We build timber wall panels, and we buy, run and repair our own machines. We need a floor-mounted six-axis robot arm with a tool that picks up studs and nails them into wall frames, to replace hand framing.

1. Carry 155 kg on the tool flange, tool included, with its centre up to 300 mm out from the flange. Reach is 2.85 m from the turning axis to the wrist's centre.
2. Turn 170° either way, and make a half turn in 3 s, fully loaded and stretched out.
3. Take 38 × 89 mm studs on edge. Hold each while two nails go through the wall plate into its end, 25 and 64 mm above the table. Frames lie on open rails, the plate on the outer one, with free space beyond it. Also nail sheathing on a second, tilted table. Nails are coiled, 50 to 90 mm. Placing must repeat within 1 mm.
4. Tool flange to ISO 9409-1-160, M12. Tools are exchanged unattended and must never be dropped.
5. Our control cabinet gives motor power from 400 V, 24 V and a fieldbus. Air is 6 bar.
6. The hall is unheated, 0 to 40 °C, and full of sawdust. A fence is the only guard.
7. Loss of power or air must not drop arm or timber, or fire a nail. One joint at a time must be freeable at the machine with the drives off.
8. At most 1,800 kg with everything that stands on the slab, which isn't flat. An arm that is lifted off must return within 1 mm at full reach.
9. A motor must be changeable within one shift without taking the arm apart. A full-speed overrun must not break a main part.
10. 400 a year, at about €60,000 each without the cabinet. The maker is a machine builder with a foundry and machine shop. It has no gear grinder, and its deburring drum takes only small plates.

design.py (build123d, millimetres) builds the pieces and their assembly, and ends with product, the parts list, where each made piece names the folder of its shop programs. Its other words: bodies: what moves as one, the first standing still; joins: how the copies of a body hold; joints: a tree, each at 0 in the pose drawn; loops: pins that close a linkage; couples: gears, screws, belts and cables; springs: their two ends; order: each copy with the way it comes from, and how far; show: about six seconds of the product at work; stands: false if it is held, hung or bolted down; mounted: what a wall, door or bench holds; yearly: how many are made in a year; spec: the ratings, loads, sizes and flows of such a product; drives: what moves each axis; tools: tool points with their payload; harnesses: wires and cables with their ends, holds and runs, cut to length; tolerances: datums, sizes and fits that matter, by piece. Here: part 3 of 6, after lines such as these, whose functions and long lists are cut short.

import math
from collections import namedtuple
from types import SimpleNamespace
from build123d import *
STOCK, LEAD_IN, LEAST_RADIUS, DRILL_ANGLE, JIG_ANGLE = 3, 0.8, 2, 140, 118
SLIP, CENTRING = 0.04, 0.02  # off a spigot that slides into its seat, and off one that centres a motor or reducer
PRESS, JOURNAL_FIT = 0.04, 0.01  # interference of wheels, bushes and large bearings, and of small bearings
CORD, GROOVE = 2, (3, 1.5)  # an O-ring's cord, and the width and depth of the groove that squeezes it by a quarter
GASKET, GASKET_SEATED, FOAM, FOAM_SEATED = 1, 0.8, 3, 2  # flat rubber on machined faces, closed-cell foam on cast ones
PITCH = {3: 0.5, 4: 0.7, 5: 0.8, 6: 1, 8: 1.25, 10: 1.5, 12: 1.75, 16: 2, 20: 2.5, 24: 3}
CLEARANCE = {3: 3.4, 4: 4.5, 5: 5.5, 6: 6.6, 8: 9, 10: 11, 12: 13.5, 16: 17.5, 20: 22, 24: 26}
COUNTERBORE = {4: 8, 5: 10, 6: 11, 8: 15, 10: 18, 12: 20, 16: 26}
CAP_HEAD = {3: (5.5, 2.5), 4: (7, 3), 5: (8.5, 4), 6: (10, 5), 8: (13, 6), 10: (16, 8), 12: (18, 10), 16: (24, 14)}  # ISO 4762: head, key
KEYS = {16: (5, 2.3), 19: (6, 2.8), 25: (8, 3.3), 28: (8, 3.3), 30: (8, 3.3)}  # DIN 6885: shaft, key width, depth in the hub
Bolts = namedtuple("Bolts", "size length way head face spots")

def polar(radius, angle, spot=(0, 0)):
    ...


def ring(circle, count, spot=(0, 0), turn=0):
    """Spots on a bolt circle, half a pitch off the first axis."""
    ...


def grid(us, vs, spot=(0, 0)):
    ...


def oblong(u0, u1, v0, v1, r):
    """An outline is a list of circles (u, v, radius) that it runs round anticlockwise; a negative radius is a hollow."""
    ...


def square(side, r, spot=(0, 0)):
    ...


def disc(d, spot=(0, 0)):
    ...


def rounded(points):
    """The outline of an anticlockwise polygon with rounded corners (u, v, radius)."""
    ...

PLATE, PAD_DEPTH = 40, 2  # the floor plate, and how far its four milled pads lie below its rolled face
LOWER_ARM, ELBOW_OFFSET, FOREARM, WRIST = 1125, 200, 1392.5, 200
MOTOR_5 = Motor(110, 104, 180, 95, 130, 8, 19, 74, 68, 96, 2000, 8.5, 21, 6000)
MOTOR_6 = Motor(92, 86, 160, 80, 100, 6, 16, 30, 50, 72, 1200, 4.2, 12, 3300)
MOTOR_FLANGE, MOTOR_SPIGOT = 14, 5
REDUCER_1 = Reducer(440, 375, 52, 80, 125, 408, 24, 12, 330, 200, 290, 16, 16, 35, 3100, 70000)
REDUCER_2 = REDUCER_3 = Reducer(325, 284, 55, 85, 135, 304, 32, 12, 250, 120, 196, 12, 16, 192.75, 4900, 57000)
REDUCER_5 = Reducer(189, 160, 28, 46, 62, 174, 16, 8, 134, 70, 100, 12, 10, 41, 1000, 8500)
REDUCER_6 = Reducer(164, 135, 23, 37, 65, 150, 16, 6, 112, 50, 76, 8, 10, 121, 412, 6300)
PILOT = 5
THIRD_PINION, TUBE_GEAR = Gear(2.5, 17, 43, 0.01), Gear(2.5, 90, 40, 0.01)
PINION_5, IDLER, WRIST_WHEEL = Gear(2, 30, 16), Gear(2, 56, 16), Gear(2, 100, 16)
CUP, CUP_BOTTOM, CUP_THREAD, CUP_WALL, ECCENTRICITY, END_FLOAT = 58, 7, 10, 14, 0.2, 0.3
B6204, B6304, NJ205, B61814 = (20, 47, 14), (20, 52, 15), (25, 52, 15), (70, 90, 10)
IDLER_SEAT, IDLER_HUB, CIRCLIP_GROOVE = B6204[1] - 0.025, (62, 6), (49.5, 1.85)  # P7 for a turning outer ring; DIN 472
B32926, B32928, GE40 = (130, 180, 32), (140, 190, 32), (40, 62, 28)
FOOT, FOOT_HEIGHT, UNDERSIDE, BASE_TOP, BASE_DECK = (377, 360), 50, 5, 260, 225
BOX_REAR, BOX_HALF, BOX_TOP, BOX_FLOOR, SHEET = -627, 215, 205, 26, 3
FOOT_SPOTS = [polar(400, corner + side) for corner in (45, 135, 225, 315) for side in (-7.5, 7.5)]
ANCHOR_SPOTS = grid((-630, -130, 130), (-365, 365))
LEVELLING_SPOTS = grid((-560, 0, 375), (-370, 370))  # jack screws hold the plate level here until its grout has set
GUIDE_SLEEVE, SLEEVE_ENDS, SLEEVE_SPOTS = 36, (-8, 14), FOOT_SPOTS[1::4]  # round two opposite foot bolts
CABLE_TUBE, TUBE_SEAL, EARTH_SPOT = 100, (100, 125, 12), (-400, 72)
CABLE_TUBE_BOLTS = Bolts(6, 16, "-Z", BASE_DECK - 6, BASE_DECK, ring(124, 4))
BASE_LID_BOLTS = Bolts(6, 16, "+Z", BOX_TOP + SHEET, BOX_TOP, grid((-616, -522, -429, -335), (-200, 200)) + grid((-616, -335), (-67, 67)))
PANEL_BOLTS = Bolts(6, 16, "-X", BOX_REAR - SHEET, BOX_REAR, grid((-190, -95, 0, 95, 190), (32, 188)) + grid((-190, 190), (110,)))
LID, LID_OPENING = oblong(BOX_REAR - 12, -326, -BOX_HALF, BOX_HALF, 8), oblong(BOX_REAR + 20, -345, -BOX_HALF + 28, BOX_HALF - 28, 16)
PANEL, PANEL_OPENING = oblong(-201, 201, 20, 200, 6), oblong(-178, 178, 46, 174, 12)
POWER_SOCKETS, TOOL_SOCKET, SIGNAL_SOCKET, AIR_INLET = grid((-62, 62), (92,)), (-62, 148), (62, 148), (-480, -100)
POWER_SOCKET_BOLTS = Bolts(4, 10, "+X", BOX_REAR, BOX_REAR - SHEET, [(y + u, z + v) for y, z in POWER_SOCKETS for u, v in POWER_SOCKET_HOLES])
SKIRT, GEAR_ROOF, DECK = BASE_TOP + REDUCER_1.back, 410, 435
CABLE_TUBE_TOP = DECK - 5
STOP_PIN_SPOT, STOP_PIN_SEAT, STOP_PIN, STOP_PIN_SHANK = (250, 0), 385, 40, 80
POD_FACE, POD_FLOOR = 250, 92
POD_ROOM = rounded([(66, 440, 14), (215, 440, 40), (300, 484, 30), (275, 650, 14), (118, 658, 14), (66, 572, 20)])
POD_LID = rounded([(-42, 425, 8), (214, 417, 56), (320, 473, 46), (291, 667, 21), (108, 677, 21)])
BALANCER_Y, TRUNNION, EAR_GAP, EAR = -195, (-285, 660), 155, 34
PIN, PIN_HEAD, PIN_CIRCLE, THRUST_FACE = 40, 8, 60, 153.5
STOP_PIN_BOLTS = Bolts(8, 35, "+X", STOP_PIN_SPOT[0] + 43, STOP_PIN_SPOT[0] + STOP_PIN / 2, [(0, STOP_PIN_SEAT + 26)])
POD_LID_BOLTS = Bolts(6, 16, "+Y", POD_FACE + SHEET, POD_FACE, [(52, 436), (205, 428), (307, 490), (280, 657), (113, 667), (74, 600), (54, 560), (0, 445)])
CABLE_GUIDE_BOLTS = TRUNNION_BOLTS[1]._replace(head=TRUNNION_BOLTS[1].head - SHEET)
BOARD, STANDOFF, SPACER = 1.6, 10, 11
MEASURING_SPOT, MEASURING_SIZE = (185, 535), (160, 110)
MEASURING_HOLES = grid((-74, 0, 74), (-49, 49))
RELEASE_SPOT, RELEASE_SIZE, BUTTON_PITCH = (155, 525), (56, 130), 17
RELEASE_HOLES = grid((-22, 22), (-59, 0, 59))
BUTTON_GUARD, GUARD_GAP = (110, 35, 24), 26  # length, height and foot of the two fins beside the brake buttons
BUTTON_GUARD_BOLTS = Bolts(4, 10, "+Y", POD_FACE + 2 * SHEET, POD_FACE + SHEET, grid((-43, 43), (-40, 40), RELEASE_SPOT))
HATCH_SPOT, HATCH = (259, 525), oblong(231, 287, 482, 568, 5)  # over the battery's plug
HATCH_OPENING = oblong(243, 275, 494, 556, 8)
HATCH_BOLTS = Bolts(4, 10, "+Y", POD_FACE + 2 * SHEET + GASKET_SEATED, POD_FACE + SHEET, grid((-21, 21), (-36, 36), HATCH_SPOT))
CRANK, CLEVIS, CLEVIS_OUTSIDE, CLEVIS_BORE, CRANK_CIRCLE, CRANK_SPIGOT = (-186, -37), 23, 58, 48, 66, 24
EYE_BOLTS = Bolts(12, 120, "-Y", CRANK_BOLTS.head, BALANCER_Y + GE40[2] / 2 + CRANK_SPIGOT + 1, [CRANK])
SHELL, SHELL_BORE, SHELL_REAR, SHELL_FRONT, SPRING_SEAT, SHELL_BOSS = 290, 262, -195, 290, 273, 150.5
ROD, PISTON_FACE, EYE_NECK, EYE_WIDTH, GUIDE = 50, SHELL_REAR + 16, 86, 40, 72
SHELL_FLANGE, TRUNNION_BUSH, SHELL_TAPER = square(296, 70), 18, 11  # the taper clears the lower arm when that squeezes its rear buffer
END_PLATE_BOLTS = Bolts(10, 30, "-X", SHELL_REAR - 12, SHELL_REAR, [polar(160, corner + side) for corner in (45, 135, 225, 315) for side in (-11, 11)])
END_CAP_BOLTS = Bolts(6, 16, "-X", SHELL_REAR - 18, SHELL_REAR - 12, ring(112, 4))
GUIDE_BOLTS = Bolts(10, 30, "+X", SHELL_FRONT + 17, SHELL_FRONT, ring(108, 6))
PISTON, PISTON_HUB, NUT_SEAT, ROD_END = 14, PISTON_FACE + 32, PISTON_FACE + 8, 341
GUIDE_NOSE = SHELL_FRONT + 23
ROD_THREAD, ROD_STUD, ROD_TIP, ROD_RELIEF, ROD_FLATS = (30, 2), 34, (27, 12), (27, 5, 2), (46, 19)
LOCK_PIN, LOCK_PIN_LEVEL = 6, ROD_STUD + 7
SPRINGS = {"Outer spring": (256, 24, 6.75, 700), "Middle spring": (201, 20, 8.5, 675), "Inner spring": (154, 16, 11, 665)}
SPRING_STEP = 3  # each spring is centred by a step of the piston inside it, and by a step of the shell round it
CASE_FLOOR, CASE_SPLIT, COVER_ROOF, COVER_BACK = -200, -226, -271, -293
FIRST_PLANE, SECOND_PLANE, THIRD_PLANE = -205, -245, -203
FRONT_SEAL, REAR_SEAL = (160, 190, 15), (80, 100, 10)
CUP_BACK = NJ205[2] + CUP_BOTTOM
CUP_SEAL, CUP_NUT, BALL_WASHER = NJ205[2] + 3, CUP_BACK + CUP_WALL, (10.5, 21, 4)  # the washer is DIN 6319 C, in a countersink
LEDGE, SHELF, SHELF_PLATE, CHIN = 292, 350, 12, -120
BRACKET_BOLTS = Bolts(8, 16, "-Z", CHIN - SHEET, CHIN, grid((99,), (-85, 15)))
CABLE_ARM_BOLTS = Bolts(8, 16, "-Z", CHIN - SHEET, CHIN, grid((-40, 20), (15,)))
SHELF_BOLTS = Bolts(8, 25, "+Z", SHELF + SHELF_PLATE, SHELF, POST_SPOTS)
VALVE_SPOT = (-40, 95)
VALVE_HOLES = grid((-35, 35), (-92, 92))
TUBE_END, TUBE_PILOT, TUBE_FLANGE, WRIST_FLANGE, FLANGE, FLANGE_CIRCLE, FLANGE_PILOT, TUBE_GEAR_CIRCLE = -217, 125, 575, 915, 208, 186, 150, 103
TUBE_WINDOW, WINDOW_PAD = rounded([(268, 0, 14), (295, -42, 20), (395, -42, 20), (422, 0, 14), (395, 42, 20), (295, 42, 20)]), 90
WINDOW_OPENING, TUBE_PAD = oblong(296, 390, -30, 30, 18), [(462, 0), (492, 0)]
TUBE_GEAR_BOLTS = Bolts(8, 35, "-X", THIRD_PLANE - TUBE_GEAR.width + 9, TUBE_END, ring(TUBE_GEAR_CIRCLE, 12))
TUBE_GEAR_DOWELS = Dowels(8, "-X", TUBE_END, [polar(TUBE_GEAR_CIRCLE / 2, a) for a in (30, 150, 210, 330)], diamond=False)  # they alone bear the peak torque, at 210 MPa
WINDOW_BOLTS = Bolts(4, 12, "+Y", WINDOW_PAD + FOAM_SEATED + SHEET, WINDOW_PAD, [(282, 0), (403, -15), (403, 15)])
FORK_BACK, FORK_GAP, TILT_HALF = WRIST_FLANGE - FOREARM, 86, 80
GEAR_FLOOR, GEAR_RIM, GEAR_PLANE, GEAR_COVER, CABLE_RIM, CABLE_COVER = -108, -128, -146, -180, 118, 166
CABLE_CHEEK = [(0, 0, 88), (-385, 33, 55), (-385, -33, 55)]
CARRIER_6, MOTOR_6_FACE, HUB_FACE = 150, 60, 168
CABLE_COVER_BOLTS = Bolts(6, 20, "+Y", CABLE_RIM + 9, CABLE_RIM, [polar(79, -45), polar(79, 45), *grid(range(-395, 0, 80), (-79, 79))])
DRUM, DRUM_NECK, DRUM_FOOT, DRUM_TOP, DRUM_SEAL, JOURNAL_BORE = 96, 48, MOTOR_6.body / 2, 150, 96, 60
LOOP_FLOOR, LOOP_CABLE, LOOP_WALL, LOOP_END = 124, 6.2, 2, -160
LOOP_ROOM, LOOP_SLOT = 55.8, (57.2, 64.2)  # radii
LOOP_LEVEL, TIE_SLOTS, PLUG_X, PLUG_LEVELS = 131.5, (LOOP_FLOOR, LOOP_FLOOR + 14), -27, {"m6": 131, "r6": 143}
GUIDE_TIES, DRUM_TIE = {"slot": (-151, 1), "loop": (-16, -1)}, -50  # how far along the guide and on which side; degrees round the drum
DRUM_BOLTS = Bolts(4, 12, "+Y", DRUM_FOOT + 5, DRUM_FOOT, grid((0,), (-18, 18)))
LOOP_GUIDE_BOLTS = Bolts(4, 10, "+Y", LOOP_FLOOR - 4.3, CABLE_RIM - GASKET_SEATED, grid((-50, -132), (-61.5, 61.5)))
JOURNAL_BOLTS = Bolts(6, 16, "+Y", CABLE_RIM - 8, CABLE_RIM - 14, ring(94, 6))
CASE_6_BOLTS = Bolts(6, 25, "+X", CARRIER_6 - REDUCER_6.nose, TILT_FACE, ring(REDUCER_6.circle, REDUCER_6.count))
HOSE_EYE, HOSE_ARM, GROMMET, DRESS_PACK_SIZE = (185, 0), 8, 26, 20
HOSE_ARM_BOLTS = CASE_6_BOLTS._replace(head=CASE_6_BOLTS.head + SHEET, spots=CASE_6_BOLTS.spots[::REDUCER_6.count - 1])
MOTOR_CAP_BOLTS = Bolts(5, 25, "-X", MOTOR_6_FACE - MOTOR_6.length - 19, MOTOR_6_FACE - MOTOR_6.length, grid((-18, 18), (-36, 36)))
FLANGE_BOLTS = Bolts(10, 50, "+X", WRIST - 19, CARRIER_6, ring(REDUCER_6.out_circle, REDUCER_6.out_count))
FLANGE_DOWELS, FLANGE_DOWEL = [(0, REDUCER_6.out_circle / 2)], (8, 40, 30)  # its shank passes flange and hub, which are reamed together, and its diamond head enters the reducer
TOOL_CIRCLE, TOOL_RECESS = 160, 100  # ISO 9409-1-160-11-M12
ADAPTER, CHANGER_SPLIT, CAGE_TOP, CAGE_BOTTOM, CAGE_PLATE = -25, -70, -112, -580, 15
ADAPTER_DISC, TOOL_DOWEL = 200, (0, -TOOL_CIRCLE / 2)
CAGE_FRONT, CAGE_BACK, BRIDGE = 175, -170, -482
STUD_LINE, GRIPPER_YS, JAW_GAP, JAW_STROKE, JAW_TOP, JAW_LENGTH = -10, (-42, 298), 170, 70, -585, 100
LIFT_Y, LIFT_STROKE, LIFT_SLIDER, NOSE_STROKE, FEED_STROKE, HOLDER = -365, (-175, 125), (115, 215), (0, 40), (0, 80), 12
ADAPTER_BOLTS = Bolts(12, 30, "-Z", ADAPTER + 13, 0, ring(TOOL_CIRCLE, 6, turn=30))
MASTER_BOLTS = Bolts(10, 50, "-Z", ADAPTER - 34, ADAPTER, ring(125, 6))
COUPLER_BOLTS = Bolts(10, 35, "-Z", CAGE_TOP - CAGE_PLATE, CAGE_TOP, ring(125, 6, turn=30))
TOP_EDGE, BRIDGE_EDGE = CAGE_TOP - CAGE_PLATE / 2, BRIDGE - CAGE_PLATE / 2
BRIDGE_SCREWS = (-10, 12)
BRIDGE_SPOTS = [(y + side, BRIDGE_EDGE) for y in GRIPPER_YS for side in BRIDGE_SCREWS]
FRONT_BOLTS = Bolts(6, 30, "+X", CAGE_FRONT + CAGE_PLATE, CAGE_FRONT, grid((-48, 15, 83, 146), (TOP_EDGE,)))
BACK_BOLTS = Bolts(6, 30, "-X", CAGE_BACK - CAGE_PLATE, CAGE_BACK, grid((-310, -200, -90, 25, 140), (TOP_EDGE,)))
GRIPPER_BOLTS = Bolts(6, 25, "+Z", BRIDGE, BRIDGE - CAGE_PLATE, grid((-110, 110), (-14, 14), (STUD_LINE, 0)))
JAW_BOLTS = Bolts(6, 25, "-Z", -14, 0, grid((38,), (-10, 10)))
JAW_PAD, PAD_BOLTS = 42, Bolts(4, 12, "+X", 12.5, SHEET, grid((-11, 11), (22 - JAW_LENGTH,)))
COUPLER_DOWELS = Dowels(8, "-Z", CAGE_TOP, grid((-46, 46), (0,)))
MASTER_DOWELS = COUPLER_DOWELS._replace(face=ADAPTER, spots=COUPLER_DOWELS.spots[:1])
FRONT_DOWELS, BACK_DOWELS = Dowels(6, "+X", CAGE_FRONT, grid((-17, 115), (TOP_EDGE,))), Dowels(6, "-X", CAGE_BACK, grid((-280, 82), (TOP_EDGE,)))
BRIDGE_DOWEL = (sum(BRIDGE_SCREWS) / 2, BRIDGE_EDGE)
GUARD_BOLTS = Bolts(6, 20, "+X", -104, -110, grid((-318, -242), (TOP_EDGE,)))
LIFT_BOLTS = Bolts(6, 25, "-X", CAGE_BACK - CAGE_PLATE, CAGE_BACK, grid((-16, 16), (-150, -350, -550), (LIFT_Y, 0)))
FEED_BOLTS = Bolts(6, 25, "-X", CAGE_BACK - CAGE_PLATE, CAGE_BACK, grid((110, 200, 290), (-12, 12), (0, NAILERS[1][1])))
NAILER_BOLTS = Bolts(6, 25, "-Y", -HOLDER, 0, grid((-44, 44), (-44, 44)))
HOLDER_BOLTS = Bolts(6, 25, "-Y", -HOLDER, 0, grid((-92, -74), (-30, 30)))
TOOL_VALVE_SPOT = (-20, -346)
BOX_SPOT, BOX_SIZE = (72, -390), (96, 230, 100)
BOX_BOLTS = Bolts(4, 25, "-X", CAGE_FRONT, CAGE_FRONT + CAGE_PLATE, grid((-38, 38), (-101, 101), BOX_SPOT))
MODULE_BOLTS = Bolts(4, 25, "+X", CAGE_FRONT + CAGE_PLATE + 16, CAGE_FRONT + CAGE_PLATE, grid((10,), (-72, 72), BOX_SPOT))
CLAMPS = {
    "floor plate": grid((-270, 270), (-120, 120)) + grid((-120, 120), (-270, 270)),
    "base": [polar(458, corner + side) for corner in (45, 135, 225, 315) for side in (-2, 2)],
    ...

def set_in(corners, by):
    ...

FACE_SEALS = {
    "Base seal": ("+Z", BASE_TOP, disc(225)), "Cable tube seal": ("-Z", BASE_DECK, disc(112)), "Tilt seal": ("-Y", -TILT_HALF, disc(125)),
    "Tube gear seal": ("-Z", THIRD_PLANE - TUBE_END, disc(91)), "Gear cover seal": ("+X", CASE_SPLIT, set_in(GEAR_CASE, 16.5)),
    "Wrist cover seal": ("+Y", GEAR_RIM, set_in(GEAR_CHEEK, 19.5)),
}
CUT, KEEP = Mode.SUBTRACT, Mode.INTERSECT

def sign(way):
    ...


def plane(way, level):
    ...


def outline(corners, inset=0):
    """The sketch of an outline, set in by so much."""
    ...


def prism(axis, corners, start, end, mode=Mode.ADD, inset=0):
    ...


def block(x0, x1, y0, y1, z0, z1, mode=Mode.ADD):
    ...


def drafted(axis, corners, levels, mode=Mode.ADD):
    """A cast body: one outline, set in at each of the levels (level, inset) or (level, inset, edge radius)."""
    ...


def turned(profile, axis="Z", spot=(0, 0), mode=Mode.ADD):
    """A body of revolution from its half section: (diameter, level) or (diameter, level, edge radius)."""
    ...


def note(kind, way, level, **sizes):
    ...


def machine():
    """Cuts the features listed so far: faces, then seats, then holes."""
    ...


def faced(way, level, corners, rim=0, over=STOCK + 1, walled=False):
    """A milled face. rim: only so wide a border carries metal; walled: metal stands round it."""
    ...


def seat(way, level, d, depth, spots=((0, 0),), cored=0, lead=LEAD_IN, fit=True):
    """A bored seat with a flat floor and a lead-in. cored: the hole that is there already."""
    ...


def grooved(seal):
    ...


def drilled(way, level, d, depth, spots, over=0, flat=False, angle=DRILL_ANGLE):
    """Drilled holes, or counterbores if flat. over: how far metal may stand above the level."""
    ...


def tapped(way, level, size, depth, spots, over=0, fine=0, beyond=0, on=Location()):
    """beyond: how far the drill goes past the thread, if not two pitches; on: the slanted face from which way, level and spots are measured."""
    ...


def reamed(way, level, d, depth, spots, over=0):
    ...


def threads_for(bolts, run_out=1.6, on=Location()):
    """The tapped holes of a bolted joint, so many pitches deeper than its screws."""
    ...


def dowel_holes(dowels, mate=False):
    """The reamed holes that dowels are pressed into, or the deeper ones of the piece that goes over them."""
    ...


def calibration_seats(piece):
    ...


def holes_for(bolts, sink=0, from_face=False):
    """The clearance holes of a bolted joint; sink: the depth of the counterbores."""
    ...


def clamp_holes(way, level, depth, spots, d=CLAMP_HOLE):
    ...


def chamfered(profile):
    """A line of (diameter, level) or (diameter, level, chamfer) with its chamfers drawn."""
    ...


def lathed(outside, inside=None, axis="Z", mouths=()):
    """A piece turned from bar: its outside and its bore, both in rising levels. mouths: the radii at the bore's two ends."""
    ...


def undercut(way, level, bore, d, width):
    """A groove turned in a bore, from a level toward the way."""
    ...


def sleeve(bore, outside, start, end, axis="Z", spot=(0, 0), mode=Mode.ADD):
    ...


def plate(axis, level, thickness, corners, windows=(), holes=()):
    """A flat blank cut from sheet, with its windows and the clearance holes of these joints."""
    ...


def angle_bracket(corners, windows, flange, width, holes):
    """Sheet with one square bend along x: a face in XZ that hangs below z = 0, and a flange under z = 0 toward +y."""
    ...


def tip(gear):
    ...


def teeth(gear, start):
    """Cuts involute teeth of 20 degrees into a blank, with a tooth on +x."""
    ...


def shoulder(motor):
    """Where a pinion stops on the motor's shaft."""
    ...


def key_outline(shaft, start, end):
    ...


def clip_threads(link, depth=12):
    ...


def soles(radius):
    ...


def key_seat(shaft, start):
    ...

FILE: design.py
def make_third_shaft():
    span, start, journal = CASE_FLOOR - COVER_ROOF, CASE_FLOOR - SECOND_PLANE - THIRD_PINION.width, NJ205[0] + JOURNAL_FIT
    end = start + THIRD_PINION.width
    with BuildPart() as shaft:
        lathed([(journal, -NJ205[2], 0.8), (journal, 0), (31, 0), (31, start), (tip(THIRD_PINION), start), (tip(THIRD_PINION), end),
                (30 + PRESS, end), (30 + PRESS, span, 0.5), (journal, span), (journal, span + NJ205[2], 0.8)])
        teeth(THIRD_PINION, start)
        key_seat(30, CASE_FLOOR - SECOND_PLANE)
        machine()
    return shaft.part


def make_tube_gear():
    pilot, width, end = THIRD_PLANE - TUBE_END, TUBE_GEAR.width, THIRD_PLANE - COVER_BACK + 2
    with BuildPart() as gear:
        lathed([(tip(TUBE_GEAR), 0), (tip(TUBE_GEAR), width), (REAR_SEAL[0], width), (REAR_SEAL[0], end, 1.5)], [(TUBE_PILOT, 0, LEAD_IN), (TUBE_PILOT, pilot), (68, pilot, 2), (68, end, 2)])
        holes_for(TUBE_GEAR_BOLTS._replace(way="+Z", head=THIRD_PLANE - TUBE_GEAR_BOLTS.head, face=pilot), sink=9)
        reamed("-Z", pilot, TUBE_GEAR_DOWELS.size, width - pilot, TUBE_GEAR_DOWELS.spots)
        clamp_holes("+Z", width, width + 1, CLAMPS["tube gear"])
        grooved("Tube gear seal")
        machine()
        teeth(TUBE_GEAR, 0)
    return gear.part


def make_idler():
    """Its bearing lies between a lip and a circlip."""
    hub, height = IDLER_HUB
    with BuildPart() as gear:
        lathed([(hub, -height, 0.5), (hub, 0), (tip(IDLER), 0), (tip(IDLER), IDLER.width)], [(IDLER_SEAT, -height, 0.5), (IDLER_SEAT, B6204[2]), (41, B6204[2]), (41, IDLER.width)])
        undercut("-Z", 0, IDLER_SEAT, *CIRCLIP_GROOVE)
        teeth(IDLER, 0)
    return gear.part


def make_eccentric_cup():
    """A spanner on the stem's flats turns it; they point along the eccentric, toward the dimple."""
    body, root, end = CUP - JOURNAL_FIT, CUP - 2 * GROOVE[1], CUP_NUT + 19
    low, high = (CUP_SEAL + side * GROOVE[0] / 2 for side in (-1, 1))
    with BuildPart() as cup:
        lathed([(body, 0, 0.5), (body, low), (root, low), (root, high), (body, high), (body, CUP_BACK, LEAD_IN), (CUP_THREAD, CUP_BACK), (CUP_THREAD, end - 8.5), (7.5, end - 7), (7.5, end, 0.5)])
        threaded(CUP_THREAD, PITCH[CUP_THREAD], end - 7, CUP_NUT - 4)
        seat("-Z", 0, NJ205[1], NJ205[2], [(ECCENTRICITY, 0)], lead=0.4)
        seat("-Z", NJ205[2], NJ205[1] - 7, 1.5, [(ECCENTRICITY, 0)], lead=0, fit=False)
        for near, far in ((-11, -3), (3, 11)):
            faced("+Z", end - 6, oblong(-9, 9, near, far, 3.5), rim=STOCK, over=7, walled=True)
        drilled("+Z", end, 1.5, 0.5, [(2, 0)])
        machine()
    return cup.part


def make_idler_pin():
    collar = GEAR_FLOOR - GEAR_PLANE
    with BuildPart() as pin:
        lathed([(B6204[0] + PRESS, -14, 0.8), (B6204[0] + PRESS, 0), (27, 0), (27, collar), (B6204[0] - 0.01, collar), (B6204[0] - 0.01, collar + B6204[2] + 11, 0.8)])
    return pin.part


# ---------------------------------------------------------------- turned pieces

def make_guide_sleeve():
    """Pressed into the floor plate, it places the base."""
    low, high = SLEEVE_ENDS
    with BuildPart() as part:
        lathed([(GUIDE_SLEEVE + PRESS, low, LEAD_IN), (GUIDE_SLEEVE + PRESS, -1), (GUIDE_SLEEVE - SLIP, 0), (GUIDE_SLEEVE - SLIP, high - 5), (GUIDE_SLEEVE - 4, high)],
               [(CLEARANCE[24], low, 0.5), (CLEARANCE[24], high, 0.5)])
    return part.part


def make_cable_tube():
    start, end = CABLE_TUBE_BOLTS.head, CABLE_TUBE_TOP
    with BuildPart() as tube:
        lathed([(140, start, 0.5), (140, BASE_DECK), (CABLE_TUBE, BASE_DECK), (CABLE_TUBE, end, 1.5)], [(90, start, 3), (90, end, 2)])
        holes_for(CABLE_TUBE_BOLTS)
        machine()
    return tube.part


def make_cable_liner():
    """It keeps the cables off the steel tube and its ends. Cold loosens its fit, so it hangs by a collar, which passes the tube's lip seal."""
    start, end, outside, collar = CABLE_TUBE_BOLTS.head - 8, DECK, CABLE_TUBE - 10 + 2 * PRESS, CABLE_TUBE - 1
    with BuildPart() as liner:
        lathed([(outside, start, 1), (outside, CABLE_TUBE_TOP), (collar, CABLE_TUBE_TOP), (collar, end, 1)], [(80, start), (80, end)], mouths=(3.5, 8))
    return liner.part


def stud(size, length):
    """The outside of a threaded end below level 0, with its relief."""
    relief = size - 1.5 * PITCH[size]
    return [(size, -length, PITCH[size]), (size, -2 * PITCH[size]), (relief, -2 * PITCH[size]), (relief, 0)]


def relieved(way, level, root, width, radius):
    """A thread relief with round corners, from a shoulder toward the way."""
    note("relief", way, level, d=root, width=width, radius=radius)
    end, outside = level + sign(way) * width, root + 3 * radius
    turned([(outside, level), (root, level, radius), (root, end, radius), (outside, end)], way[-1], mode=CUT)


def threaded(size, pitch, start, end):
    note("thread", "+Z", start, d=size, pitch=pitch, end=end)


def make_stop_pin():
    with BuildPart() as pin:
        lathed([(STOP_PIN - SLIP, -STOP_PIN_SHANK, 1.5), (STOP_PIN - SLIP, 110, 2)])
        tapped("+X", STOP_PIN / 2, STOP_PIN_BOLTS.size, 15, [(y, STOP_PIN_SEAT - z) for y, z in STOP_PIN_BOLTS.spots])
        machine()
    return pin.part


def make_trunnion_pin():
    length = EAR + EAR_GAP - SHELL_BOSS + TRUNNION_BUSH + 1
    with BuildPart() as pin:
        lathed([(PIN - SLIP, -length, 1.5), (PIN - SLIP, 0), (76, 0), (76, PIN_HEAD, 1)])
        drilled("+Z", PIN_HEAD, CLEARANCE[6], PIN_HEAD + 1, ring(PIN_CIRCLE, 4))
        machine()
    return pin.part


def make_crank_pin():
    """Its shoulder places the eye's bearing from the clevis's milled outside, clear of each cast cheek."""
    step = GE40[2] / 2 - CLEVIS_OUTSIDE
    end = step - GE40[2] - CRANK_SPIGOT
    with BuildPart() as pin:
        lathed([(PIN - CENTRING, end, 1.5), (PIN - CENTRING, step), (CLEVIS_BORE - SLIP, step, 1), (CLEVIS_BORE - SLIP, 0), (80, 0), (80, PIN_HEAD, 1)])
        drilled("+Z", PIN_HEAD, CLEARANCE[6], PIN_HEAD + 1, ring(CRANK_CIRCLE, 4))
        drilled("+Z", PIN_HEAD, CLEARANCE[EYE_BOLTS.size], PIN_HEAD - end + 1, [(0, 0)])
        machine()
    return pin.part


def make_eye_sleeve():
    """It slides in the clevis's far cheek; the screw through the crank pin draws it against the bearing's inner ring."""
    length = CLEVIS_OUTSIDE - GE40[2] / 2 - 1
    with BuildPart() as part:
        lathed([(CLEVIS_BORE - SLIP, -length, 1.5), (CLEVIS_BORE - SLIP, 0, 1)])
        seat("+Z", 0, PIN, CRANK_SPIGOT + 1, lead=0.5)
        tapped("+Z", -CRANK_SPIGOT - 1, EYE_BOLTS.size, length - CRANK_SPIGOT + 3, [(0, 0)])
        machine()
    return part.part


def make_piston():
    back, rim = PISTON_FACE - PISTON, PISTON_FACE - SPRING_STEP
    outer, middle, inner = (outside - 2 * wire - 2 for outside, wire, *_ in SPRINGS.values())
    with BuildPart() as piston:
        lathed([(SHELL_BORE - 6, back, 3), (SHELL_BORE - 6, rim), (outer, rim), (outer, PISTON_FACE, 0.5), (middle, PISTON_FACE), (middle, PISTON_FACE + SPRING_STEP, 0.5), (inner, PISTON_FACE + SPRING_STEP), (inner, PISTON_HUB, 3)],
               [(56, back, 1), (56, NUT_SEAT), (24.2, NUT_SEAT), (24.2, PISTON_HUB, 0.5)], "X")
        drilled("+X", PISTON_HUB, 14, PISTON_HUB - back + 1, ring(84, 4))  # air passes from side to side
        machine()
    return piston.part


def make_pull_rod():
    back, (size, pitch), (across, length) = NUT_SEAT - 32, ROD_THREAD, ROD_FLATS
    stud_end = ROD_END + ROD_STUD
    with BuildPart() as rod:
        lathed([(24, back, 3), (24, PISTON_HUB), (ROD - SLIP, PISTON_HUB, 1.5), (ROD - SLIP, ROD_END, 1.5), (size, ROD_END), (size, stud_end - 1.5), (ROD_TIP[0], stud_end),
                (ROD_TIP[0], stud_end + ROD_TIP[1], 1)], axis="X")
        relieved("+X", ROD_END, *ROD_RELIEF)
        threaded(24, PITCH[24], back, NUT_SEAT + 8)
        threaded(size, pitch, stud_end, ROD_END + 3.5)
        for way in ("+Z", "-Z"):
            faced(way, sign(way) * across / 2, oblong(ROD_END - length, ROD_END + 4, -22, 22, 6.5), over=(ROD - across) / 2, walled=True)
        drilled("+Y", ROD_TIP[0] / 2, LOCK_PIN, ROD_TIP[0] + 1, [(ROD_END + LOCK_PIN_LEVEL, 0)])
        machine()
    return rod.part


def make_rod_guide():
    back, flange, nose = 135, GUIDE_BOLTS.head, GUIDE_NOSE
    with BuildPart() as guide:
        lathed([(GUIDE - 4, back, 2), (GUIDE - 4, SPRING_SEAT - 6), (GUIDE - SLIP, SPRING_SEAT), (GUIDE - SLIP, SHELL_FRONT), (136, SHELL_FRONT), (136, flange, 2), (84, flange), (80, nose, 2)],
               [(55, back, 0.8), (55, back + 40), (52, back + 40), (52, nose - 50), (55, nose - 50), (55, nose - 10), (60, nose - 10), (60, nose, 0.8)], "X")
        holes_for(GUIDE_BOLTS)
        machine()
    return guide.part


def make_balancer_cap():
    with BuildPart() as cap:
        lathed([(60, END_CAP_BOLTS.head - 8), (92, END_CAP_BOLTS.head), (130, END_CAP_BOLTS.head, 1), (130, END_CAP_BOLTS.face)], axis="X")
        holes_for(END_CAP_BOLTS)
        machine()
    return cap.part


def make_shelf_post():
    with BuildPart() as post:
        lathed([*stud(10, 14), (28, 0), (28, SHELF - LEDGE, 0.5)])
        threaded(10, PITCH[10], -14, -2.5)
        threads_for(SHELF_BOLTS._replace(head=SHELF_BOLTS.head - LEDGE, face=SHELF - LEDGE, spots=[(0, 0)]))
        drilled("+X", 14, 6, 29, [(0, 18)])  # for a tommy bar
        machine()
    return post.part


def make_wrist_journal():
    start = TILT_HALF - B61814[2]
    with BuildPart() as journal:
        lathed([(B61814[0] + JOURNAL_FIT, start, 0.8), (B61814[0] + JOURNAL_FIT, TILT_HALF), (76 - SLIP, TILT_HALF, 0.5), (76 - SLIP, JOURNAL_BOLTS.face), (108, JOURNAL_BOLTS.face),
                (108, JOURNAL_BOLTS.head, 0.5)], [(JOURNAL_BORE, start, 1), (JOURNAL_BORE, JOURNAL_BOLTS.head, 5)], "Y")
        holes_for(JOURNAL_BOLTS)
        machine()
    return journal.part


def make_flange_hub():
    skirt = CARRIER_6 - 12
    with BuildPart() as hub:
        lathed([(170, skirt, 1), (170, HUB_FACE, 1)], [(REDUCER_6.body + 3, skirt, 1), (REDUCER_6.body + 3, CARRIER_6), (REDUCER_6.pilot, CARRIER_6, LEAD_IN),
                                                      (REDUCER_6.pilot, HUB_FACE, LEAD_IN)], "X")
        drilled("+X", HUB_FACE, CLEARANCE[10], 20, FLANGE_BOLTS.spots)
        reamed("+X", HUB_FACE, FLANGE_DOWEL[0], 20, FLANGE_DOWELS)
        calibration_seats("hub")
        machine()
    return hub.part


def make_tool_flange():
    """ISO 9409-1-160-11-M12."""
    pilot, floor, places = REDUCER_6.pilot - SLIP, FLANGE_BOLTS.head, ring(TOOL_CIRCLE, 12, turn=165)
    with BuildPart() as flange:
        lathed([(pilot, HUB_FACE - PILOT, 0.8), (pilot, HUB_FACE), (200, HUB_FACE, 2), (200, WRIST, 1)],
               [(32, HUB_FACE - PILOT, 0.5), (32, floor), (TOOL_RECESS, floor), (TOOL_RECESS, WRIST, LEAD_IN)], "X")
        holes_for(FLANGE_BOLTS)
        reamed("+X", floor, FLANGE_DOWEL[0], floor - HUB_FACE + 1, FLANGE_DOWELS)
        tapped("+X", WRIST, 12, 22, places[1:])
        reamed("+X", WRIST, 12, 14, places[:1])
        machine()
    return flange.part


def make_tool_adapter():
    with BuildPart() as adapter:
        lathed([(ADAPTER_DISC, ADAPTER, 1), (ADAPTER_DISC, 0, 1), (TOOL_RECESS - SLIP, 0), (TOOL_RECESS - SLIP, PILOT + 1, 1)], [(60, ADAPTER, LEAD_IN), (60, PILOT + 1, 0.5)])
        holes_for(ADAPTER_BOLTS, sink=13)
        threads_for(MASTER_BOLTS)
        dowel_holes(MASTER_DOWELS)
        reamed("-Z", ADAPTER, 12, 26, [TOOL_DOWEL])
        clip_threads("adapter")
        machine()
    return adapter.part


# ---------------------------------------------------------------- milled pieces

def contoured(way, corners, top, bottom):
    """An outline milled from a block."""
    note("contour", way, top, corners=corners, depth=abs(top - bottom))
    prism(way, corners, bottom, top)


def make_rod_eye():
    with BuildPart() as eye:
        contoured("+Y", [(0, 0, 44), (-EYE_NECK + 4, 24, 4), (-EYE_NECK + 4, -24, 4)], EYE_WIDTH / 2, -EYE_WIDTH / 2)
        seat("+Y", EYE_WIDTH / 2, GE40[1] - PRESS, EYE_WIDTH / 2 + 11)
        seat("+Y", -11, GE40[1] - 6, EYE_WIDTH / 2 - 10, lead=0, fit=False)
        drilled("+Y", EYE_WIDTH / 2, LOCK_PIN, EYE_WIDTH + 1, [(LOCK_PIN_LEVEL - EYE_NECK, 0)])
        tapped("-X", -EYE_NECK, ROD_THREAD[0], ROD_STUD + 3, [(0, 0)], fine=ROD_THREAD[1], beyond=ROD_TIP[1] - 2.5)
        machine()
    return eye.part


def make_motor_cap():
    face = MOTOR_CAP_BOLTS.face
    with BuildPart() as cap:
        contoured("+X", oblong(-66, 66, -48, 48, 16), face, face - 25)
        faced("+X", face - 20, oblong(-58, 58, -27, 27, 12), over=20, walled=True)
        holes_for(MOTOR_CAP_BOLTS, sink=6)
        machine()
    return cap.part


def make_jaw():
    foot = JAW_BOLTS.head
    with BuildPart() as jaw:
        contoured("+Y", rounded([(SHEET, 0, 1), (SHEET, -JAW_LENGTH, 1), (15, -JAW_LENGTH, 3), (27, foot, 6.5), (48, foot, 2), (48, 0, 1)]), 21, -21)
        holes_for(JAW_BOLTS, from_face=True)
        holes_for(PAD_BOLTS, sink=7, from_face=True)
        machine()
    return jaw.part


def make_jaw_pad():
    with BuildPart() as pad:
        plate("X", 0, SHEET, oblong(-21, 21, -JAW_LENGTH, JAW_PAD - JAW_LENGTH, 2))
        tapped("+X", SHEET, PAD_BOLTS.size, SHEET + 2, PAD_BOLTS.spots)
        machine()
    return pad.part


# ---------------------------------------------------------------- plates and brackets

def make_floor_plate():
    """Its four pads are milled in one set-up, flat together within 0.1."""
    x0, x1, y, corner = -700, 420, 405, 45
    with BuildPart() as floor:
        plate("Z", PAD_DEPTH - PLATE, PLATE, oblong(x0, x1, -y, y, corner))
        clamp_holes("+Z", PAD_DEPTH, PLATE + 1, CLAMPS["floor plate"])
        for pad in soles(39):
            faced("+Z", 0, pad, over=PAD_DEPTH, walled=True)
        seat("+Z", 0, GUIDE_SLEEVE, -SLEEVE_ENDS[0], SLEEVE_SPOTS)
        tapped("+Z", 0, 24, PLATE + 6, FOOT_SPOTS)
        tapped("+Z", PAD_DEPTH, 16, PLATE + 4, LEVELLING_SPOTS)
        drilled("+Z", PAD_DEPTH, 22, PLATE + 1, ANCHOR_SPOTS)
        machine()
    return floor.part


def make_base_lid():
    with BuildPart() as lid:
        plate("Z", BOX_TOP, SHEET, LID, holes=[BASE_LID_BOLTS])
        tapped("+Z", BOX_TOP + SHEET, 20, 6, [AIR_INLET], fine=1)
        machine()
    return lid.part


def make_connector_plate():
    with BuildPart() as panel:
        plate("X", BOX_REAR - SHEET, SHEET, PANEL, [oblong(u - 34, u + 34, v - 19, v + 19, 3) for u, v in POWER_SOCKETS], [PANEL_BOLTS, POWER_SOCKET_BOLTS])
        tapped("-X", BOX_REAR - SHEET, 20, 6, [SIGNAL_SOCKET, TOOL_SOCKET], fine=1)
        machine()
    return panel.part


def release_spots():
    return [(RELEASE_SPOT[0] + u, RELEASE_SPOT[1] + v) for u, v in RELEASE_HOLES]


def button_slot(radius):
    return [(RELEASE_SPOT[0], RELEASE_SPOT[1] + side * 2.5 * BUTTON_PITCH, radius) for side in (-1, 1)]


def make_board_lid():
    with BuildPart() as lid:
        plate("Y", POD_FACE, SHEET, POD_LID, [button_slot(10), HATCH_OPENING, *(disc(CLEARANCE[3], spot) for spot in release_spots())], [POD_LID_BOLTS])
        for bolts in (BUTTON_GUARD_BOLTS, HATCH_BOLTS):
            threads_for(bolts)
        machine()
    return lid.part


def make_hatch():
    with BuildPart() as hatch:
        plate("Y", HATCH_BOLTS.head - SHEET, SHEET, HATCH, holes=[HATCH_BOLTS])
    return hatch.part


def make_button_guard():
    (length, height, foot), (x, z) = BUTTON_GUARD, RELEASE_SPOT
    with BuildPart() as guard:
        angle_bracket([(side * length / 2, -height, 12) for side in (-1, 1)], [], foot, (-length / 2, length / 2),
                      [disc(CLEARANCE[BUTTON_GUARD_BOLTS.size], (v - z, u - x - GUARD_GAP)) for u, v in BUTTON_GUARD_BOLTS.spots if u > x])
    return guard.part


def gasket(axis, level, thickness, corners, opening, *joints):
    with BuildPart() as part:
        plate(axis, level, thickness, corners, [opening], joints)
    return part.part


def make_board_gasket():
    return gasket("Y", POD_FACE - GASKET, GASKET, POD_LID, POD_ROOM, POD_LID_BOLTS)


def make_hatch_gasket():
    return gasket("Y", HATCH_BOLTS.face, GASKET, HATCH, HATCH_OPENING, HATCH_BOLTS)


def make_lid_gasket():
    return gasket("Z", BOX_TOP - FOAM, FOAM, oblong(BOX_REAR + FOAM_SEATED, -326, -BOX_HALF, BOX_HALF, 14), LID_OPENING, BASE_LID_BOLTS)


def make_panel_gasket():
    return gasket("X", BOX_REAR, FOAM, PANEL, PANEL_OPENING, PANEL_BOLTS)


def make_window_gasket():
    return gasket("Y", WINDOW_PAD + FOAM_SEATED - FOAM, FOAM, TUBE_WINDOW, WINDOW_OPENING, WINDOW_BOLTS)


def make_wrist_gasket():
    return gasket("Y", CABLE_RIM - GASKET, GASKET, CABLE_CHEEK, set_in(CABLE_CHEEK, 18), CABLE_COVER_BOLTS)


def make_drum_gasket():
    return gasket("Y", DRUM_FOOT + FOAM_SEATED - FOAM, FOAM, disc(JOURNAL_BORE - 1), disc(DRUM_NECK + 1))


def make_cable_drum():
    """It goes in through the wrist journal, in which a greased O-ring seals it. Motor 6's own leads come up its neck, and their sockets snap into its rib.
    With its two screws out it pulls off over them, and frees both the motor and the tilt unit."""
    neck, seal, inside, flange, shoulder = JOURNAL_BORE - 0.6, JOURNAL_BORE - 2 * GROOVE[1], DRUM - 2 * LOOP_WALL, 2 * LOOP_ROOM - 2, DRUM_FOOT + FOAM_SEATED
    low, high = (DRUM_SEAL + side * GROOVE[0] / 2 for side in (-1, 1))
    with BuildPart() as drum:
        turned(chamfered([(0, DRUM_FOOT), (DRUM_NECK + 1, DRUM_FOOT), (DRUM_NECK + 1, shoulder), (neck, shoulder), (neck, low), (seal, low), (seal, high), (neck, high), (neck, LOOP_FLOOR - 4),
                          (flange, LOOP_FLOOR - 4), (flange, LOOP_FLOOR, 0.8), (DRUM, LOOP_FLOOR), (DRUM, DRUM_TOP, 0.6), (inside, DRUM_TOP), (inside, LOOP_FLOOR),
                          (DRUM_NECK, LOOP_FLOOR, 2), (DRUM_NECK, DRUM_BOLTS.head), (0, DRUM_BOLTS.head)]), "Y")
        prism("Y", [(side * 10, 0, 10) for side in (-1, 1)], DRUM_FOOT, DRUM_BOLTS.head, CUT)
        for spot in DRUM_BOLTS.spots:
            prism("Y", disc(CLEARANCE[DRUM_BOLTS.size], spot), DRUM_FOOT, DRUM_BOLTS.head, CUT)
        prism("Y", rounded([(0, 0, 1), (*polar(DRUM, DRUM_TIE - 88), 1), (*polar(DRUM, DRUM_TIE - 9), 1)]), LOOP_FLOOR, DRUM_TOP, CUT)  # the cables' way in
        for level in TIE_SLOTS:
            prism("Y", disc(6, polar(DRUM / 2 - 1, DRUM_TIE)), level, level + 2, CUT)
        prism("Z", oblong(0.5 - DRUM / 2, PLUG_X + 13, LOOP_FLOOR - 1, DRUM_TOP - 0.6, 1), -0.8, 0.8)
        for (width, height), level in zip(((10.8, 10.8), (20, 8)), PLUG_LEVELS.values()):  # panel cut-outs for Mini-Fit Jr. 2x2 and Micro-Fit 2x6
            block(PLUG_X - width / 2, PLUG_X + width / 2, level - height / 2, level + height / 2, -1, 1, CUT)
    return drum.part


def make_loop_guide():
    """A horseshoe on the fork's rim. The cables are laid into its slot, tied at both its ends, and greased where they roll."""
    (inner, outer), top = LOOP_SLOT, TIE_SLOTS[1] + 4

    def track(radius):
        return [(0, 0, radius), (LOOP_END, 0, radius)]

    with BuildPart() as guide:
        prism("Y", track(inner), LOOP_FLOOR, DRUM_TOP)
        prism("Y", track(LOOP_ROOM), LOOP_FLOOR, DRUM_TOP, CUT)
        for x, side in ((0, -1), (LOOP_END + 28, 1)):
            block(LOOP_END, x, LOOP_FLOOR, DRUM_TOP, 0, side * outer, CUT)
        with BuildPart():
            prism("Y", track(outer + LOOP_WALL), LOOP_GUIDE_BOLTS.face, top)
            prism("Y", track(outer), LOOP_FLOOR, top, CUT)
            for window in (track(DRUM / 2 - 2), disc(2 * LOOP_ROOM)):
                prism("Y", window, LOOP_GUIDE_BOLTS.face, LOOP_FLOOR, CUT)
        block(LOOP_END - DRUM, LOOP_END, LOOP_GUIDE_BOLTS.face, DRUM_TOP, -DRUM, DRUM, CUT)
        for x, z in LOOP_GUIDE_BOLTS.spots:
            prism("Y", disc(CLEARANCE[LOOP_GUIDE_BOLTS.size], (x, z)), LOOP_GUIDE_BOLTS.face, LOOP_FLOOR, CUT)
            prism("Y", [(x, z, 4), (x, 2 * z, 4)], LOOP_GUIDE_BOLTS.head, top, CUT)
        for level in TIE_SLOTS:
            for x, side in GUIDE_TIES.values():
                block(x - 3, x + 3, level, level + 2, side * outer, side * (outer + LOOP_WALL), CUT)
    return guide.part


def make_cable_guide():
    """On the balancer's outer ear, for the user's own cables."""
    corners = [(-45, -45, 8), (45, -45, 8), (60, 50, 12), (150, 60, 14), (150, 190, 10), (-80, 190, 10), (-80, 40, 12)]
    x, z = TRUNNION
    with BuildPart() as guide:
        plate("Y", CABLE_GUIDE_BOLTS.head, SHEET, rounded([(x + u, z + v, r) for u, v, r in corners]),
              [oblong(x - 35, x + 118, z + 88, z + 162, 14), *(disc(9, spot) for spot in grid((-50, 0), (62,), TRUNNION))], [CABLE_GUIDE_BOLTS])
    return guide.part


def make_button_membrane():
    with BuildPart() as membrane:
        plate("Y", POD_FACE + SHEET, 1, button_slot(17))
    return membrane.part


def make_balancer_end_plate():
    with BuildPart() as end:
        plate("X", END_PLATE_BOLTS.head, SHELL_REAR - END_PLATE_BOLTS.head, SHELL_FLANGE, [disc(80)])
        holes_for(END_PLATE_BOLTS)
        tapped("-X", END_CAP_BOLTS.face, 6, 14, END_CAP_BOLTS.spots)
        machine()
    return end.part


def make_window_cover():
    with BuildPart() as cover:
        plate("Y", WINDOW_PAD + FOAM_SEATED, SHEET, TUBE_WINDOW, holes=[WINDOW_BOLTS])
    return cover.part


def valve_bolts(way, level, spot):
    return Bolts(5, 20, way, level + sign(way) * 10, level, [(spot[0] + u, spot[1] + v) for u, v in VALVE_HOLES])


def make_valve_shelf():
    with BuildPart() as shelf:
        plate("Z", SHELF, SHELF_PLATE, oblong(-150, 260, -114, 227, 4), [oblong(100, 215, -45, 20, 10)])
        holes_for(SHELF_BOLTS)
        threads_for(valve_bolts("+Z", SHELF + SHELF_PLATE, VALVE_SPOT))
        clip_threads("shelf", SHELF_PLATE + 2)
        machine()
    return shelf.part


BRACKET_FACE, BRACKET_SOCKET, BRACKET_WINDOW = 124, (72, -82), oblong(-66, -20, -110, -44, 6)
GLAND_PLATE_BOLTS = Bolts(4, 10, "-Y", -SHEET, 0, grid((-86, 0), (-122, -32)))

def make_elbow_bracket():
    width = (-100, 165)
    with BuildPart() as bracket:
        angle_bracket([(width[0], -152, 8), (width[1], -152, 8)], [BRACKET_WINDOW, disc(26, (132, -48)), *(disc(18, (u, -130)) for u in (20, 55, 90, 125))],
                      36, width, [disc(CLEARANCE[8], (y, BRACKET_FACE - x)) for x, y in BRACKET_BOLTS.spots])
        tapped("-Y", 0, 20, 6, [BRACKET_SOCKET], fine=1)
        threads_for(GLAND_PLATE_BOLTS)
        machine()
    return bracket.part


def make_gland_plate():
    with BuildPart() as part:
        plate("Y", -SHEET, SHEET, oblong(-94, 8, -148, -10, 4), [set_in(BRACKET_WINDOW, 1)], [GLAND_PLATE_BOLTS])
    return part.part


CABLE_ARM_FACE = 52


def make_cable_arm():
    width = (-45, 300)
    with BuildPart() as arm:
        angle_bracket([(width[0], -66, 8), (width[1], -56, 8)], [disc(9, (275, -32))], 52, width, [disc(CLEARANCE[8], (-x, CABLE_ARM_FACE - y)) for x, y in CABLE_ARM_BOLTS.spots])
    return arm.part


EDGE_STOCK = 1


def squared_ends(top, y0, y1):
    """Mills the two edges of a level plate on which the cage's front and back seat."""
    for x0, x1 in ((CAGE_BACK - 14, CAGE_BACK), (CAGE_FRONT, CAGE_FRONT + 14)):
        faced("+Z", top - CAGE_PLATE - 0.5, oblong(x0, x1, y0 - 8, y1 + 8, 6.5), rim=STOCK, over=CAGE_PLATE + 1, walled=True)


def make_top_plate():
    back, front = CAGE_BACK - EDGE_STOCK, CAGE_FRONT + EDGE_STOCK
    with BuildPart() as top:
        plate("Z", CAGE_TOP - CAGE_PLATE, CAGE_PLATE, rounded([(back, -330, 2), (GUARD_BOLTS.face, -330, 2), (GUARD_BOLTS.face, -215, 20), (-20, -88, 20), (90, -88, 20), (120, -62, 20), (front, -62, 2),
                                                              (front, 160, 2), (36, 160, 4), (36, 112, 12), (-56, 112, 12), (-56, 160, 4), (back, 160, 2)]),
              [disc(60), oblong(104, 148, 0, 100, 12)])
        squared_ends(CAGE_TOP, -330, 160)
        holes_for(COUPLER_BOLTS)
        dowel_holes(COUPLER_DOWELS, mate=True)
        for dowels in (FRONT_DOWELS, BACK_DOWELS):
            dowel_holes(dowels)
        for bolts in (FRONT_BOLTS, BACK_BOLTS, GUARD_BOLTS):
            threads_for(bolts)
        machine()
    return top.part


def make_front_plate():
    columns = ((-42, 12), (100, 140))
    with BuildPart() as front:
        plate("X", CAGE_FRONT, CAGE_PLATE, rounded([(-62, CAGE_BOTTOM, 3), (322, CAGE_BOTTOM, 3), (322, BRIDGE, 3), (160, BRIDGE, 8), (160, CAGE_TOP, 3), (-62, CAGE_TOP, 3)]),
              [oblong(*columns[0], -470, -140, 8), oblong(32, 80, -268, -140, 8), oblong(*columns[1], -268, -140, 8), oblong(*columns[0], -556, -508, 8),
               oblong(32, 140, -556, -516, 8), oblong(165, 300, -556, -502, 8), oblong(38, 106, -440, -340, 8)])
        dowel_holes(FRONT_DOWELS._replace(spots=FRONT_DOWELS.spots + grid(GRIPPER_YS, (0,), BRIDGE_DOWEL)), mate=True)
        holes_for(FRONT_BOLTS._replace(spots=FRONT_BOLTS.spots + BRIDGE_SPOTS))
        holes_for(BOX_BOLTS, from_face=True)
        threads_for(MODULE_BOLTS)
        drilled("+X", CAGE_FRONT + CAGE_PLATE, CLEARANCE[8], CAGE_PLATE + 1, grid(range(-20, 300, 60), (-568,)))
        drilled("+X", CAGE_FRONT + CAGE_PLATE, CLEARANCE[6], CAGE_PLATE + 1, [*grid((-52, 150), (-145, -545)), (22, -200)])
        machine()
    return front.part


def make_back_plate():
    columns = ((-305, -200), (-175, -75), (35, 150), (175, 292))
    with BuildPart() as back:
        plate("X", CAGE_BACK - CAGE_PLATE, CAGE_PLATE, oblong(-398, 322, CAGE_BOTTOM, CAGE_TOP, 4),
              [oblong(*column, *row, 14) for column in columns for row in ((-300, -150), (-470, -372), (-556, -510))] + [oblong(*column, -349, -323, 8) for column in columns[:2]])
        drilled("-X", BACK_BOLTS.head, CLEARANCE[6], CAGE_PLATE + 1, grid((-20,), (*range(-450, -140, 50), -530)) + grid(range(-290, 300, 90), (-568,)))
        for bolts in (BACK_BOLTS._replace(spots=BACK_BOLTS.spots + BRIDGE_SPOTS), LIFT_BOLTS, FEED_BOLTS):
            holes_for(bolts)
        dowel_holes(BACK_DOWELS._replace(spots=BACK_DOWELS.spots + grid(GRIPPER_YS, (0,), BRIDGE_DOWEL)), mate=True)
        threads_for(valve_bolts("+X", CAGE_BACK, TOOL_VALVE_SPOT))
        machine()
    return back.part


def make_gripper_bridge():
    with BuildPart() as bridge:
        plate("Z", BRIDGE - CAGE_PLATE, CAGE_PLATE, oblong(CAGE_BACK - EDGE_STOCK, CAGE_FRONT + EDGE_STOCK, -24, 24, 2))
        squared_ends(BRIDGE, -24, 24)
        for dowels in (FRONT_DOWELS, BACK_DOWELS):
            dowel_holes(dowels._replace(spots=[BRIDGE_DOWEL]))
        holes_for(GRIPPER_BOLTS)
        for bolts in (FRONT_BOLTS, BACK_BOLTS):
            threads_for(bolts._replace(spots=grid(BRIDGE_SCREWS, (BRIDGE_EDGE,))))
        machine()
    return bridge.part


def make_hose_arm():
    root, neck = REDUCER_6.body / 2 + 0.3, FORK_GAP - 4
    half = [(*polar(root + 2.5, -18), 2), (neck - 4, -19, 4), (neck + 3, -12, -3), (HOSE_EYE[0] - 26, -19, -10)]
    with BuildPart() as arm:
        plate("X", CASE_6_BOLTS.head, HOSE_ARM, [*half, (*HOSE_EYE, 21), *((y, -z, r) for y, z, r in reversed(half)), (0, 0, -root)], [disc(GROMMET, HOSE_EYE)])
        holes_for(HOSE_ARM_BOLTS._replace(face=CASE_6_BOLTS.head), sink=HOSE_ARM - SHEET)
        machine()
    return arm.part


def make_lift_guard():
    with BuildPart() as guard:
        plate("X", GUARD_BOLTS.face, 6, oblong(-331, -228, -360, CAGE_TOP, 3), [disc(8, spot) for spot in grid((-318, -242), range(-340, -140, 28))], [GUARD_BOLTS])
    return guard.part


def make_nailer_holder():
    with BuildPart() as holder:
        plate("Y", -HOLDER, HOLDER, rounded([(-102, -74, 4), (74, -74, 36), (74, 74, 36), (-102, 74, 4)]), [disc(106)])
        holes_for(NAILER_BOLTS)
        holes_for(HOLDER_BOLTS)
        machine()
    return holder.part


def make_vented_box():
    (y, z), (width, height, depth), back, wall = BOX_SPOT, BOX_SIZE, BOX_BOLTS.face, 3
    shape = oblong(y - width / 2, y + width / 2, z - height / 2, z + height / 2, 10)
    with BuildPart() as box:
        drafted("X", shape, [(back, 0), (back + depth - 8, 0), (back + depth, 6)])
        prism("X", shape, back, back + depth - 9, CUT, wall)
        prism("X", shape, back, back + depth - wall, CUT, wall + 5)
        for u, v in BOX_BOLTS.spots:
            prism("X", disc(17, (u, v)), back, back + depth - 8)
            prism("X", disc(5, (u, v)), back, back + 14, CUT)
        with BuildSketch(plane("X", back + depth)):
            with Locations(*[(y + (column - 1.5) * 20, z + 2.5 * (-1) ** column) for column in range(4)]), GridLocations(0, 20.5, 1, 10):
                Circle(5.5)
        extrude(amount=-wall, mode=CUT)
        with BuildPart(mode=CUT):  # the seam round its front
            prism("X", shape, back + depth - 28, back + depth - 26.5)
            prism("X", shape, back + depth - 28, back + depth - 26.5, CUT, 1)
    return box.part


def bare_board(size, holes):
    with BuildPart() as board:
        with BuildSketch():
            Rectangle(*size)
            with Locations(*holes):
                Circle(1.6, mode=CUT)
        extrude(amount=BOARD)
    return board.part


def make_measuring_board():
    return bare_board(MEASURING_SIZE, MEASURING_HOLES)


def make_brake_release_board():
    return bare_board(RELEASE_SIZE, RELEASE_HOLES)


# ---------------------------------------------------------------- bought: servo motors, shaft along +z from the flange

def motor_stations(motor):
    """Levels inside a motor: the stator's two ends, the brake's back, the rear bearing's back and the resolver's back."""
    return [-round(motor.length * share) for share in (0.16, 0.58, 0.72, 0.82, 0.93)]


def motor_sockets(motor):
    """The middles of the power and signal sockets, or of motor 6's two lead outlets, on the +x side."""
    if motor == MOTOR_6:
        return [(motor.flange / 2 + 2, 0, side * 10 - MOTOR_6_FACE) for side in (-1, 1)]
    stands, apart, level = (2, 10, -125) if motor == MOTOR_5 else (12, 17, 22 - motor.length)
    return [(motor.flange / 2 + stands, side * apart, level) for side in (1, -1)]


OUTLET_THREADS = ("+X", DRUM_FOOT, DRUM_BOLTS.size, 8.5, [(z, x - MOTOR_6_FACE) for x, z in DRUM_BOLTS.spots])  # beside the outlets of motor 6's leads


def make_motor_case(motor):
    front, stator, brake, bearing, resolver = motor_stations(motor)
    journal, room, corner = motor.shaft + 6, motor.body - 22, motor.flange / 8
    with BuildPart() as case:
        prism("Z", square(motor.flange, corner), -MOTOR_FLANGE, 0)
        prism("Z", square(motor.body, corner), -motor.length, 0)
        if motor == MOTOR_6:
            drafted("Y", oblong(-22, 22, 8 - motor.length, -24, 4), [(-motor.body / 2 - 2, 1), (0, 0), (motor.body / 2 + 2, 1)])
        else:
            drafted("Z", square(motor.flange - 4, corner), [(-motor.length, 0, 4), (bearing, 0)])
            drafted("Z", square(motor.body + 5, corner), [(stator - 14, 0), (stator, 0)])
            with BuildSketch(Plane.XY.offset(stator)):  # two ribs along each side
                with PolarLocations(motor.body / 2, 4), GridLocations(0, motor.body / 2, 1, 2):
                    Circle(2.2)
            extrude(amount=-stator - MOTOR_FLANGE)
            with BuildPart(mode=CUT):  # the end cover's seam and its sunk screws
                prism("Z", square(motor.flange, corner), 6 - motor.length, 7 - motor.length)
                prism("Z", square(motor.flange - 6, corner), 6 - motor.length, 7 - motor.length, CUT)
                for spot in grid((-motor.body / 5, motor.body / 5), (6 - motor.body / 2, motor.body / 2 - 6)):
                    sleeve(CAP_HEAD[5][0], COUNTERBORE[5], -motor.length, 4 - motor.length, spot=spot)
                    prism("Z", disc(CAP_HEAD[5][1], spot), -motor.length, 3 - motor.length)
        with BuildSketch(Plane.XY.offset(-MOTOR_FLANGE)):
            with PolarLocations(motor.circle / 2 + 20, 4, 45):
                SlotCenterToCenter(40, COUNTERBORE[motor.screw] + motor.screw - 3)
        extrude(amount=-motor.length, mode=CUT)
        turned([(0, 0), (motor.spigot - CENTRING, 0), (motor.spigot - CENTRING, MOTOR_SPIGOT - 1), (motor.spigot - 2, MOTOR_SPIGOT), (0, MOTOR_SPIGOT)])
        sleeve(motor.spigot - 3, motor.spigot + 1, 0.6, 3.4, mode=CUT)
        for (x, y, z), d in zip(motor_sockets(motor), (26, 15) if motor.flange > 120 else (16, 14)):
            prism("X", disc(d, (y, z)), room / 2, x)
        turned([(0, 6 - motor.length), (room * 0.7, 6 - motor.length), (room * 0.7, bearing), (2 * journal, bearing), (2 * journal, brake), (room, brake), (room, stator),
                (motor.stator, stator), (motor.stator, front + 4), (2 * journal, front + 4), (2 * journal, -4), (journal + 0.2, -4), (journal + 0.2, MOTOR_SPIGOT), (0, MOTOR_SPIGOT)], mode=CUT)
        drilled("+Z", 0, CLEARANCE[motor.screw], MOTOR_FLANGE, ring(motor.circle, 4))
        if motor == MOTOR_6:
            drilled("-Z", -motor.length, MOTOR_CAP_BOLTS.size, 9, MOTOR_CAP_BOLTS.spots)
            drilled(*OUTLET_THREADS)
        machine()
    return case.part


def make_ring(bore, outside, width, start=0):
    with BuildPart() as part:
        sleeve(bore, outside, start, start + width)
    return part.part


def make_stator(motor):
    front, back, *_ = motor_stations(motor)
    return make_ring(motor.rotor + 1, motor.stator, front - back, back)


def make_brake(motor):
    _, front, back, *_ = motor_stations(motor)
    return make_ring(motor.shaft + 6.4, motor.body - 26, front - back - 4, back)


def make_resolver(motor):
    *_, front, back = motor_stations(motor)
    return make_ring(motor.shaft + 6.6, (motor.body - 22) * 0.7, front - back - 2, back)


def make_motor_bearing(motor):
    return make_ring(motor.shaft + 6.06, 2 * (motor.shaft + 6), 14)


def shaft_key(shaft, start, end):
    prism("X", [(u, v, r - 0.01) for u, v, r in key_outline(shaft, start, end)], 0, shaft / 2 + KEYS[shaft][1] - 0.3)


def make_rotor(motor):
    front, back, _, _, resolver = motor_stations(motor)
    journal, magnets, shaft = motor.shaft + 6, motor.rotor, motor.shaft
    with BuildPart() as rotor:
        turned(chamfered([(0, resolver), (journal, resolver), (journal, back + 6), (magnets, back + 6), (magnets, front - 6), (journal, front - 6), (journal, shoulder(motor)),
                          (shaft, shoulder(motor)), (shaft, motor.reach, 0.8), (0, motor.reach)]))
        shaft_key(motor.shaft, shoulder(motor) + 3, motor.reach - 3)
    return rotor.part


def make_o_ring(bore, cord):
    with BuildPart() as seal:
        Torus((bore + cord) / 2, cord / 2)
    return seal.part


def seal_path(seal):
    way, level, corners = FACE_SEALS[seal]
    return plane(way, level - sign(way) * (GROOVE[1] - CORD / 2)) * outline(corners, GROOVE[0] / 2).outer_wire()


def make_face_seal(name):
    path = seal_path(name)
    with BuildPart() as seal:
        with BuildSketch(Plane(path @ 0, z_dir=path % 0)):
            Circle(CORD / 2)
        sweep(path=path)
    return seal.part


# ---------------------------------------------------------------- bought: cycloidal reducers, along +z from the output face

INPUT_SHAFTS = {REDUCER_1: 130, REDUCER_2: 42, REDUCER_5: 32, REDUCER_6: 28}
INPUT_GRAMS = {REDUCER_1: 9800, REDUCER_2: 780, REDUCER_5: 280, REDUCER_6: 165}
COLLAR = (36, 42)  # where the reducers of axes 1 and 5 carry their own input shafts


def main_bearing(reducer):
    """Bore, outside and width of the two angular-contact bearings, and where they begin."""
    width = round(reducer.length / 6)
    return (reducer.carrier, (reducer.carrier + 2 * reducer.body) // 3 - 2, width), (width // 2 + 4, reducer.length - width - 2)


def make_reducer_case(reducer):
    (bore, outside, width), (near, far) = main_bearing(reducer)
    body = reducer.body - CENTRING
    with BuildPart() as case:
        turned(chamfered([(outside, 3), (body, 3, 1), (body, reducer.nose), (reducer.flange, reducer.nose, 1), (reducer.flange, reducer.back, 1), (body, reducer.back),
                          (body, reducer.length, 1), (outside, reducer.length), (outside, far), (bore + 1, far), (bore + 1, near + width), (outside, near + width)]))
        sleeve(reducer.body - 3, reducer.body + 1, o_ring_level(reducer) - 1.4, o_ring_level(reducer) + 1.4, mode=CUT)
        drilled("+Z", reducer.back, CLEARANCE[reducer.screw], reducer.back - reducer.nose, ring(reducer.circle, reducer.count))
        machine()
    return case.part


def o_ring_level(reducer):
    return reducer.nose - 5 if reducer == REDUCER_5 else reducer.back + 6
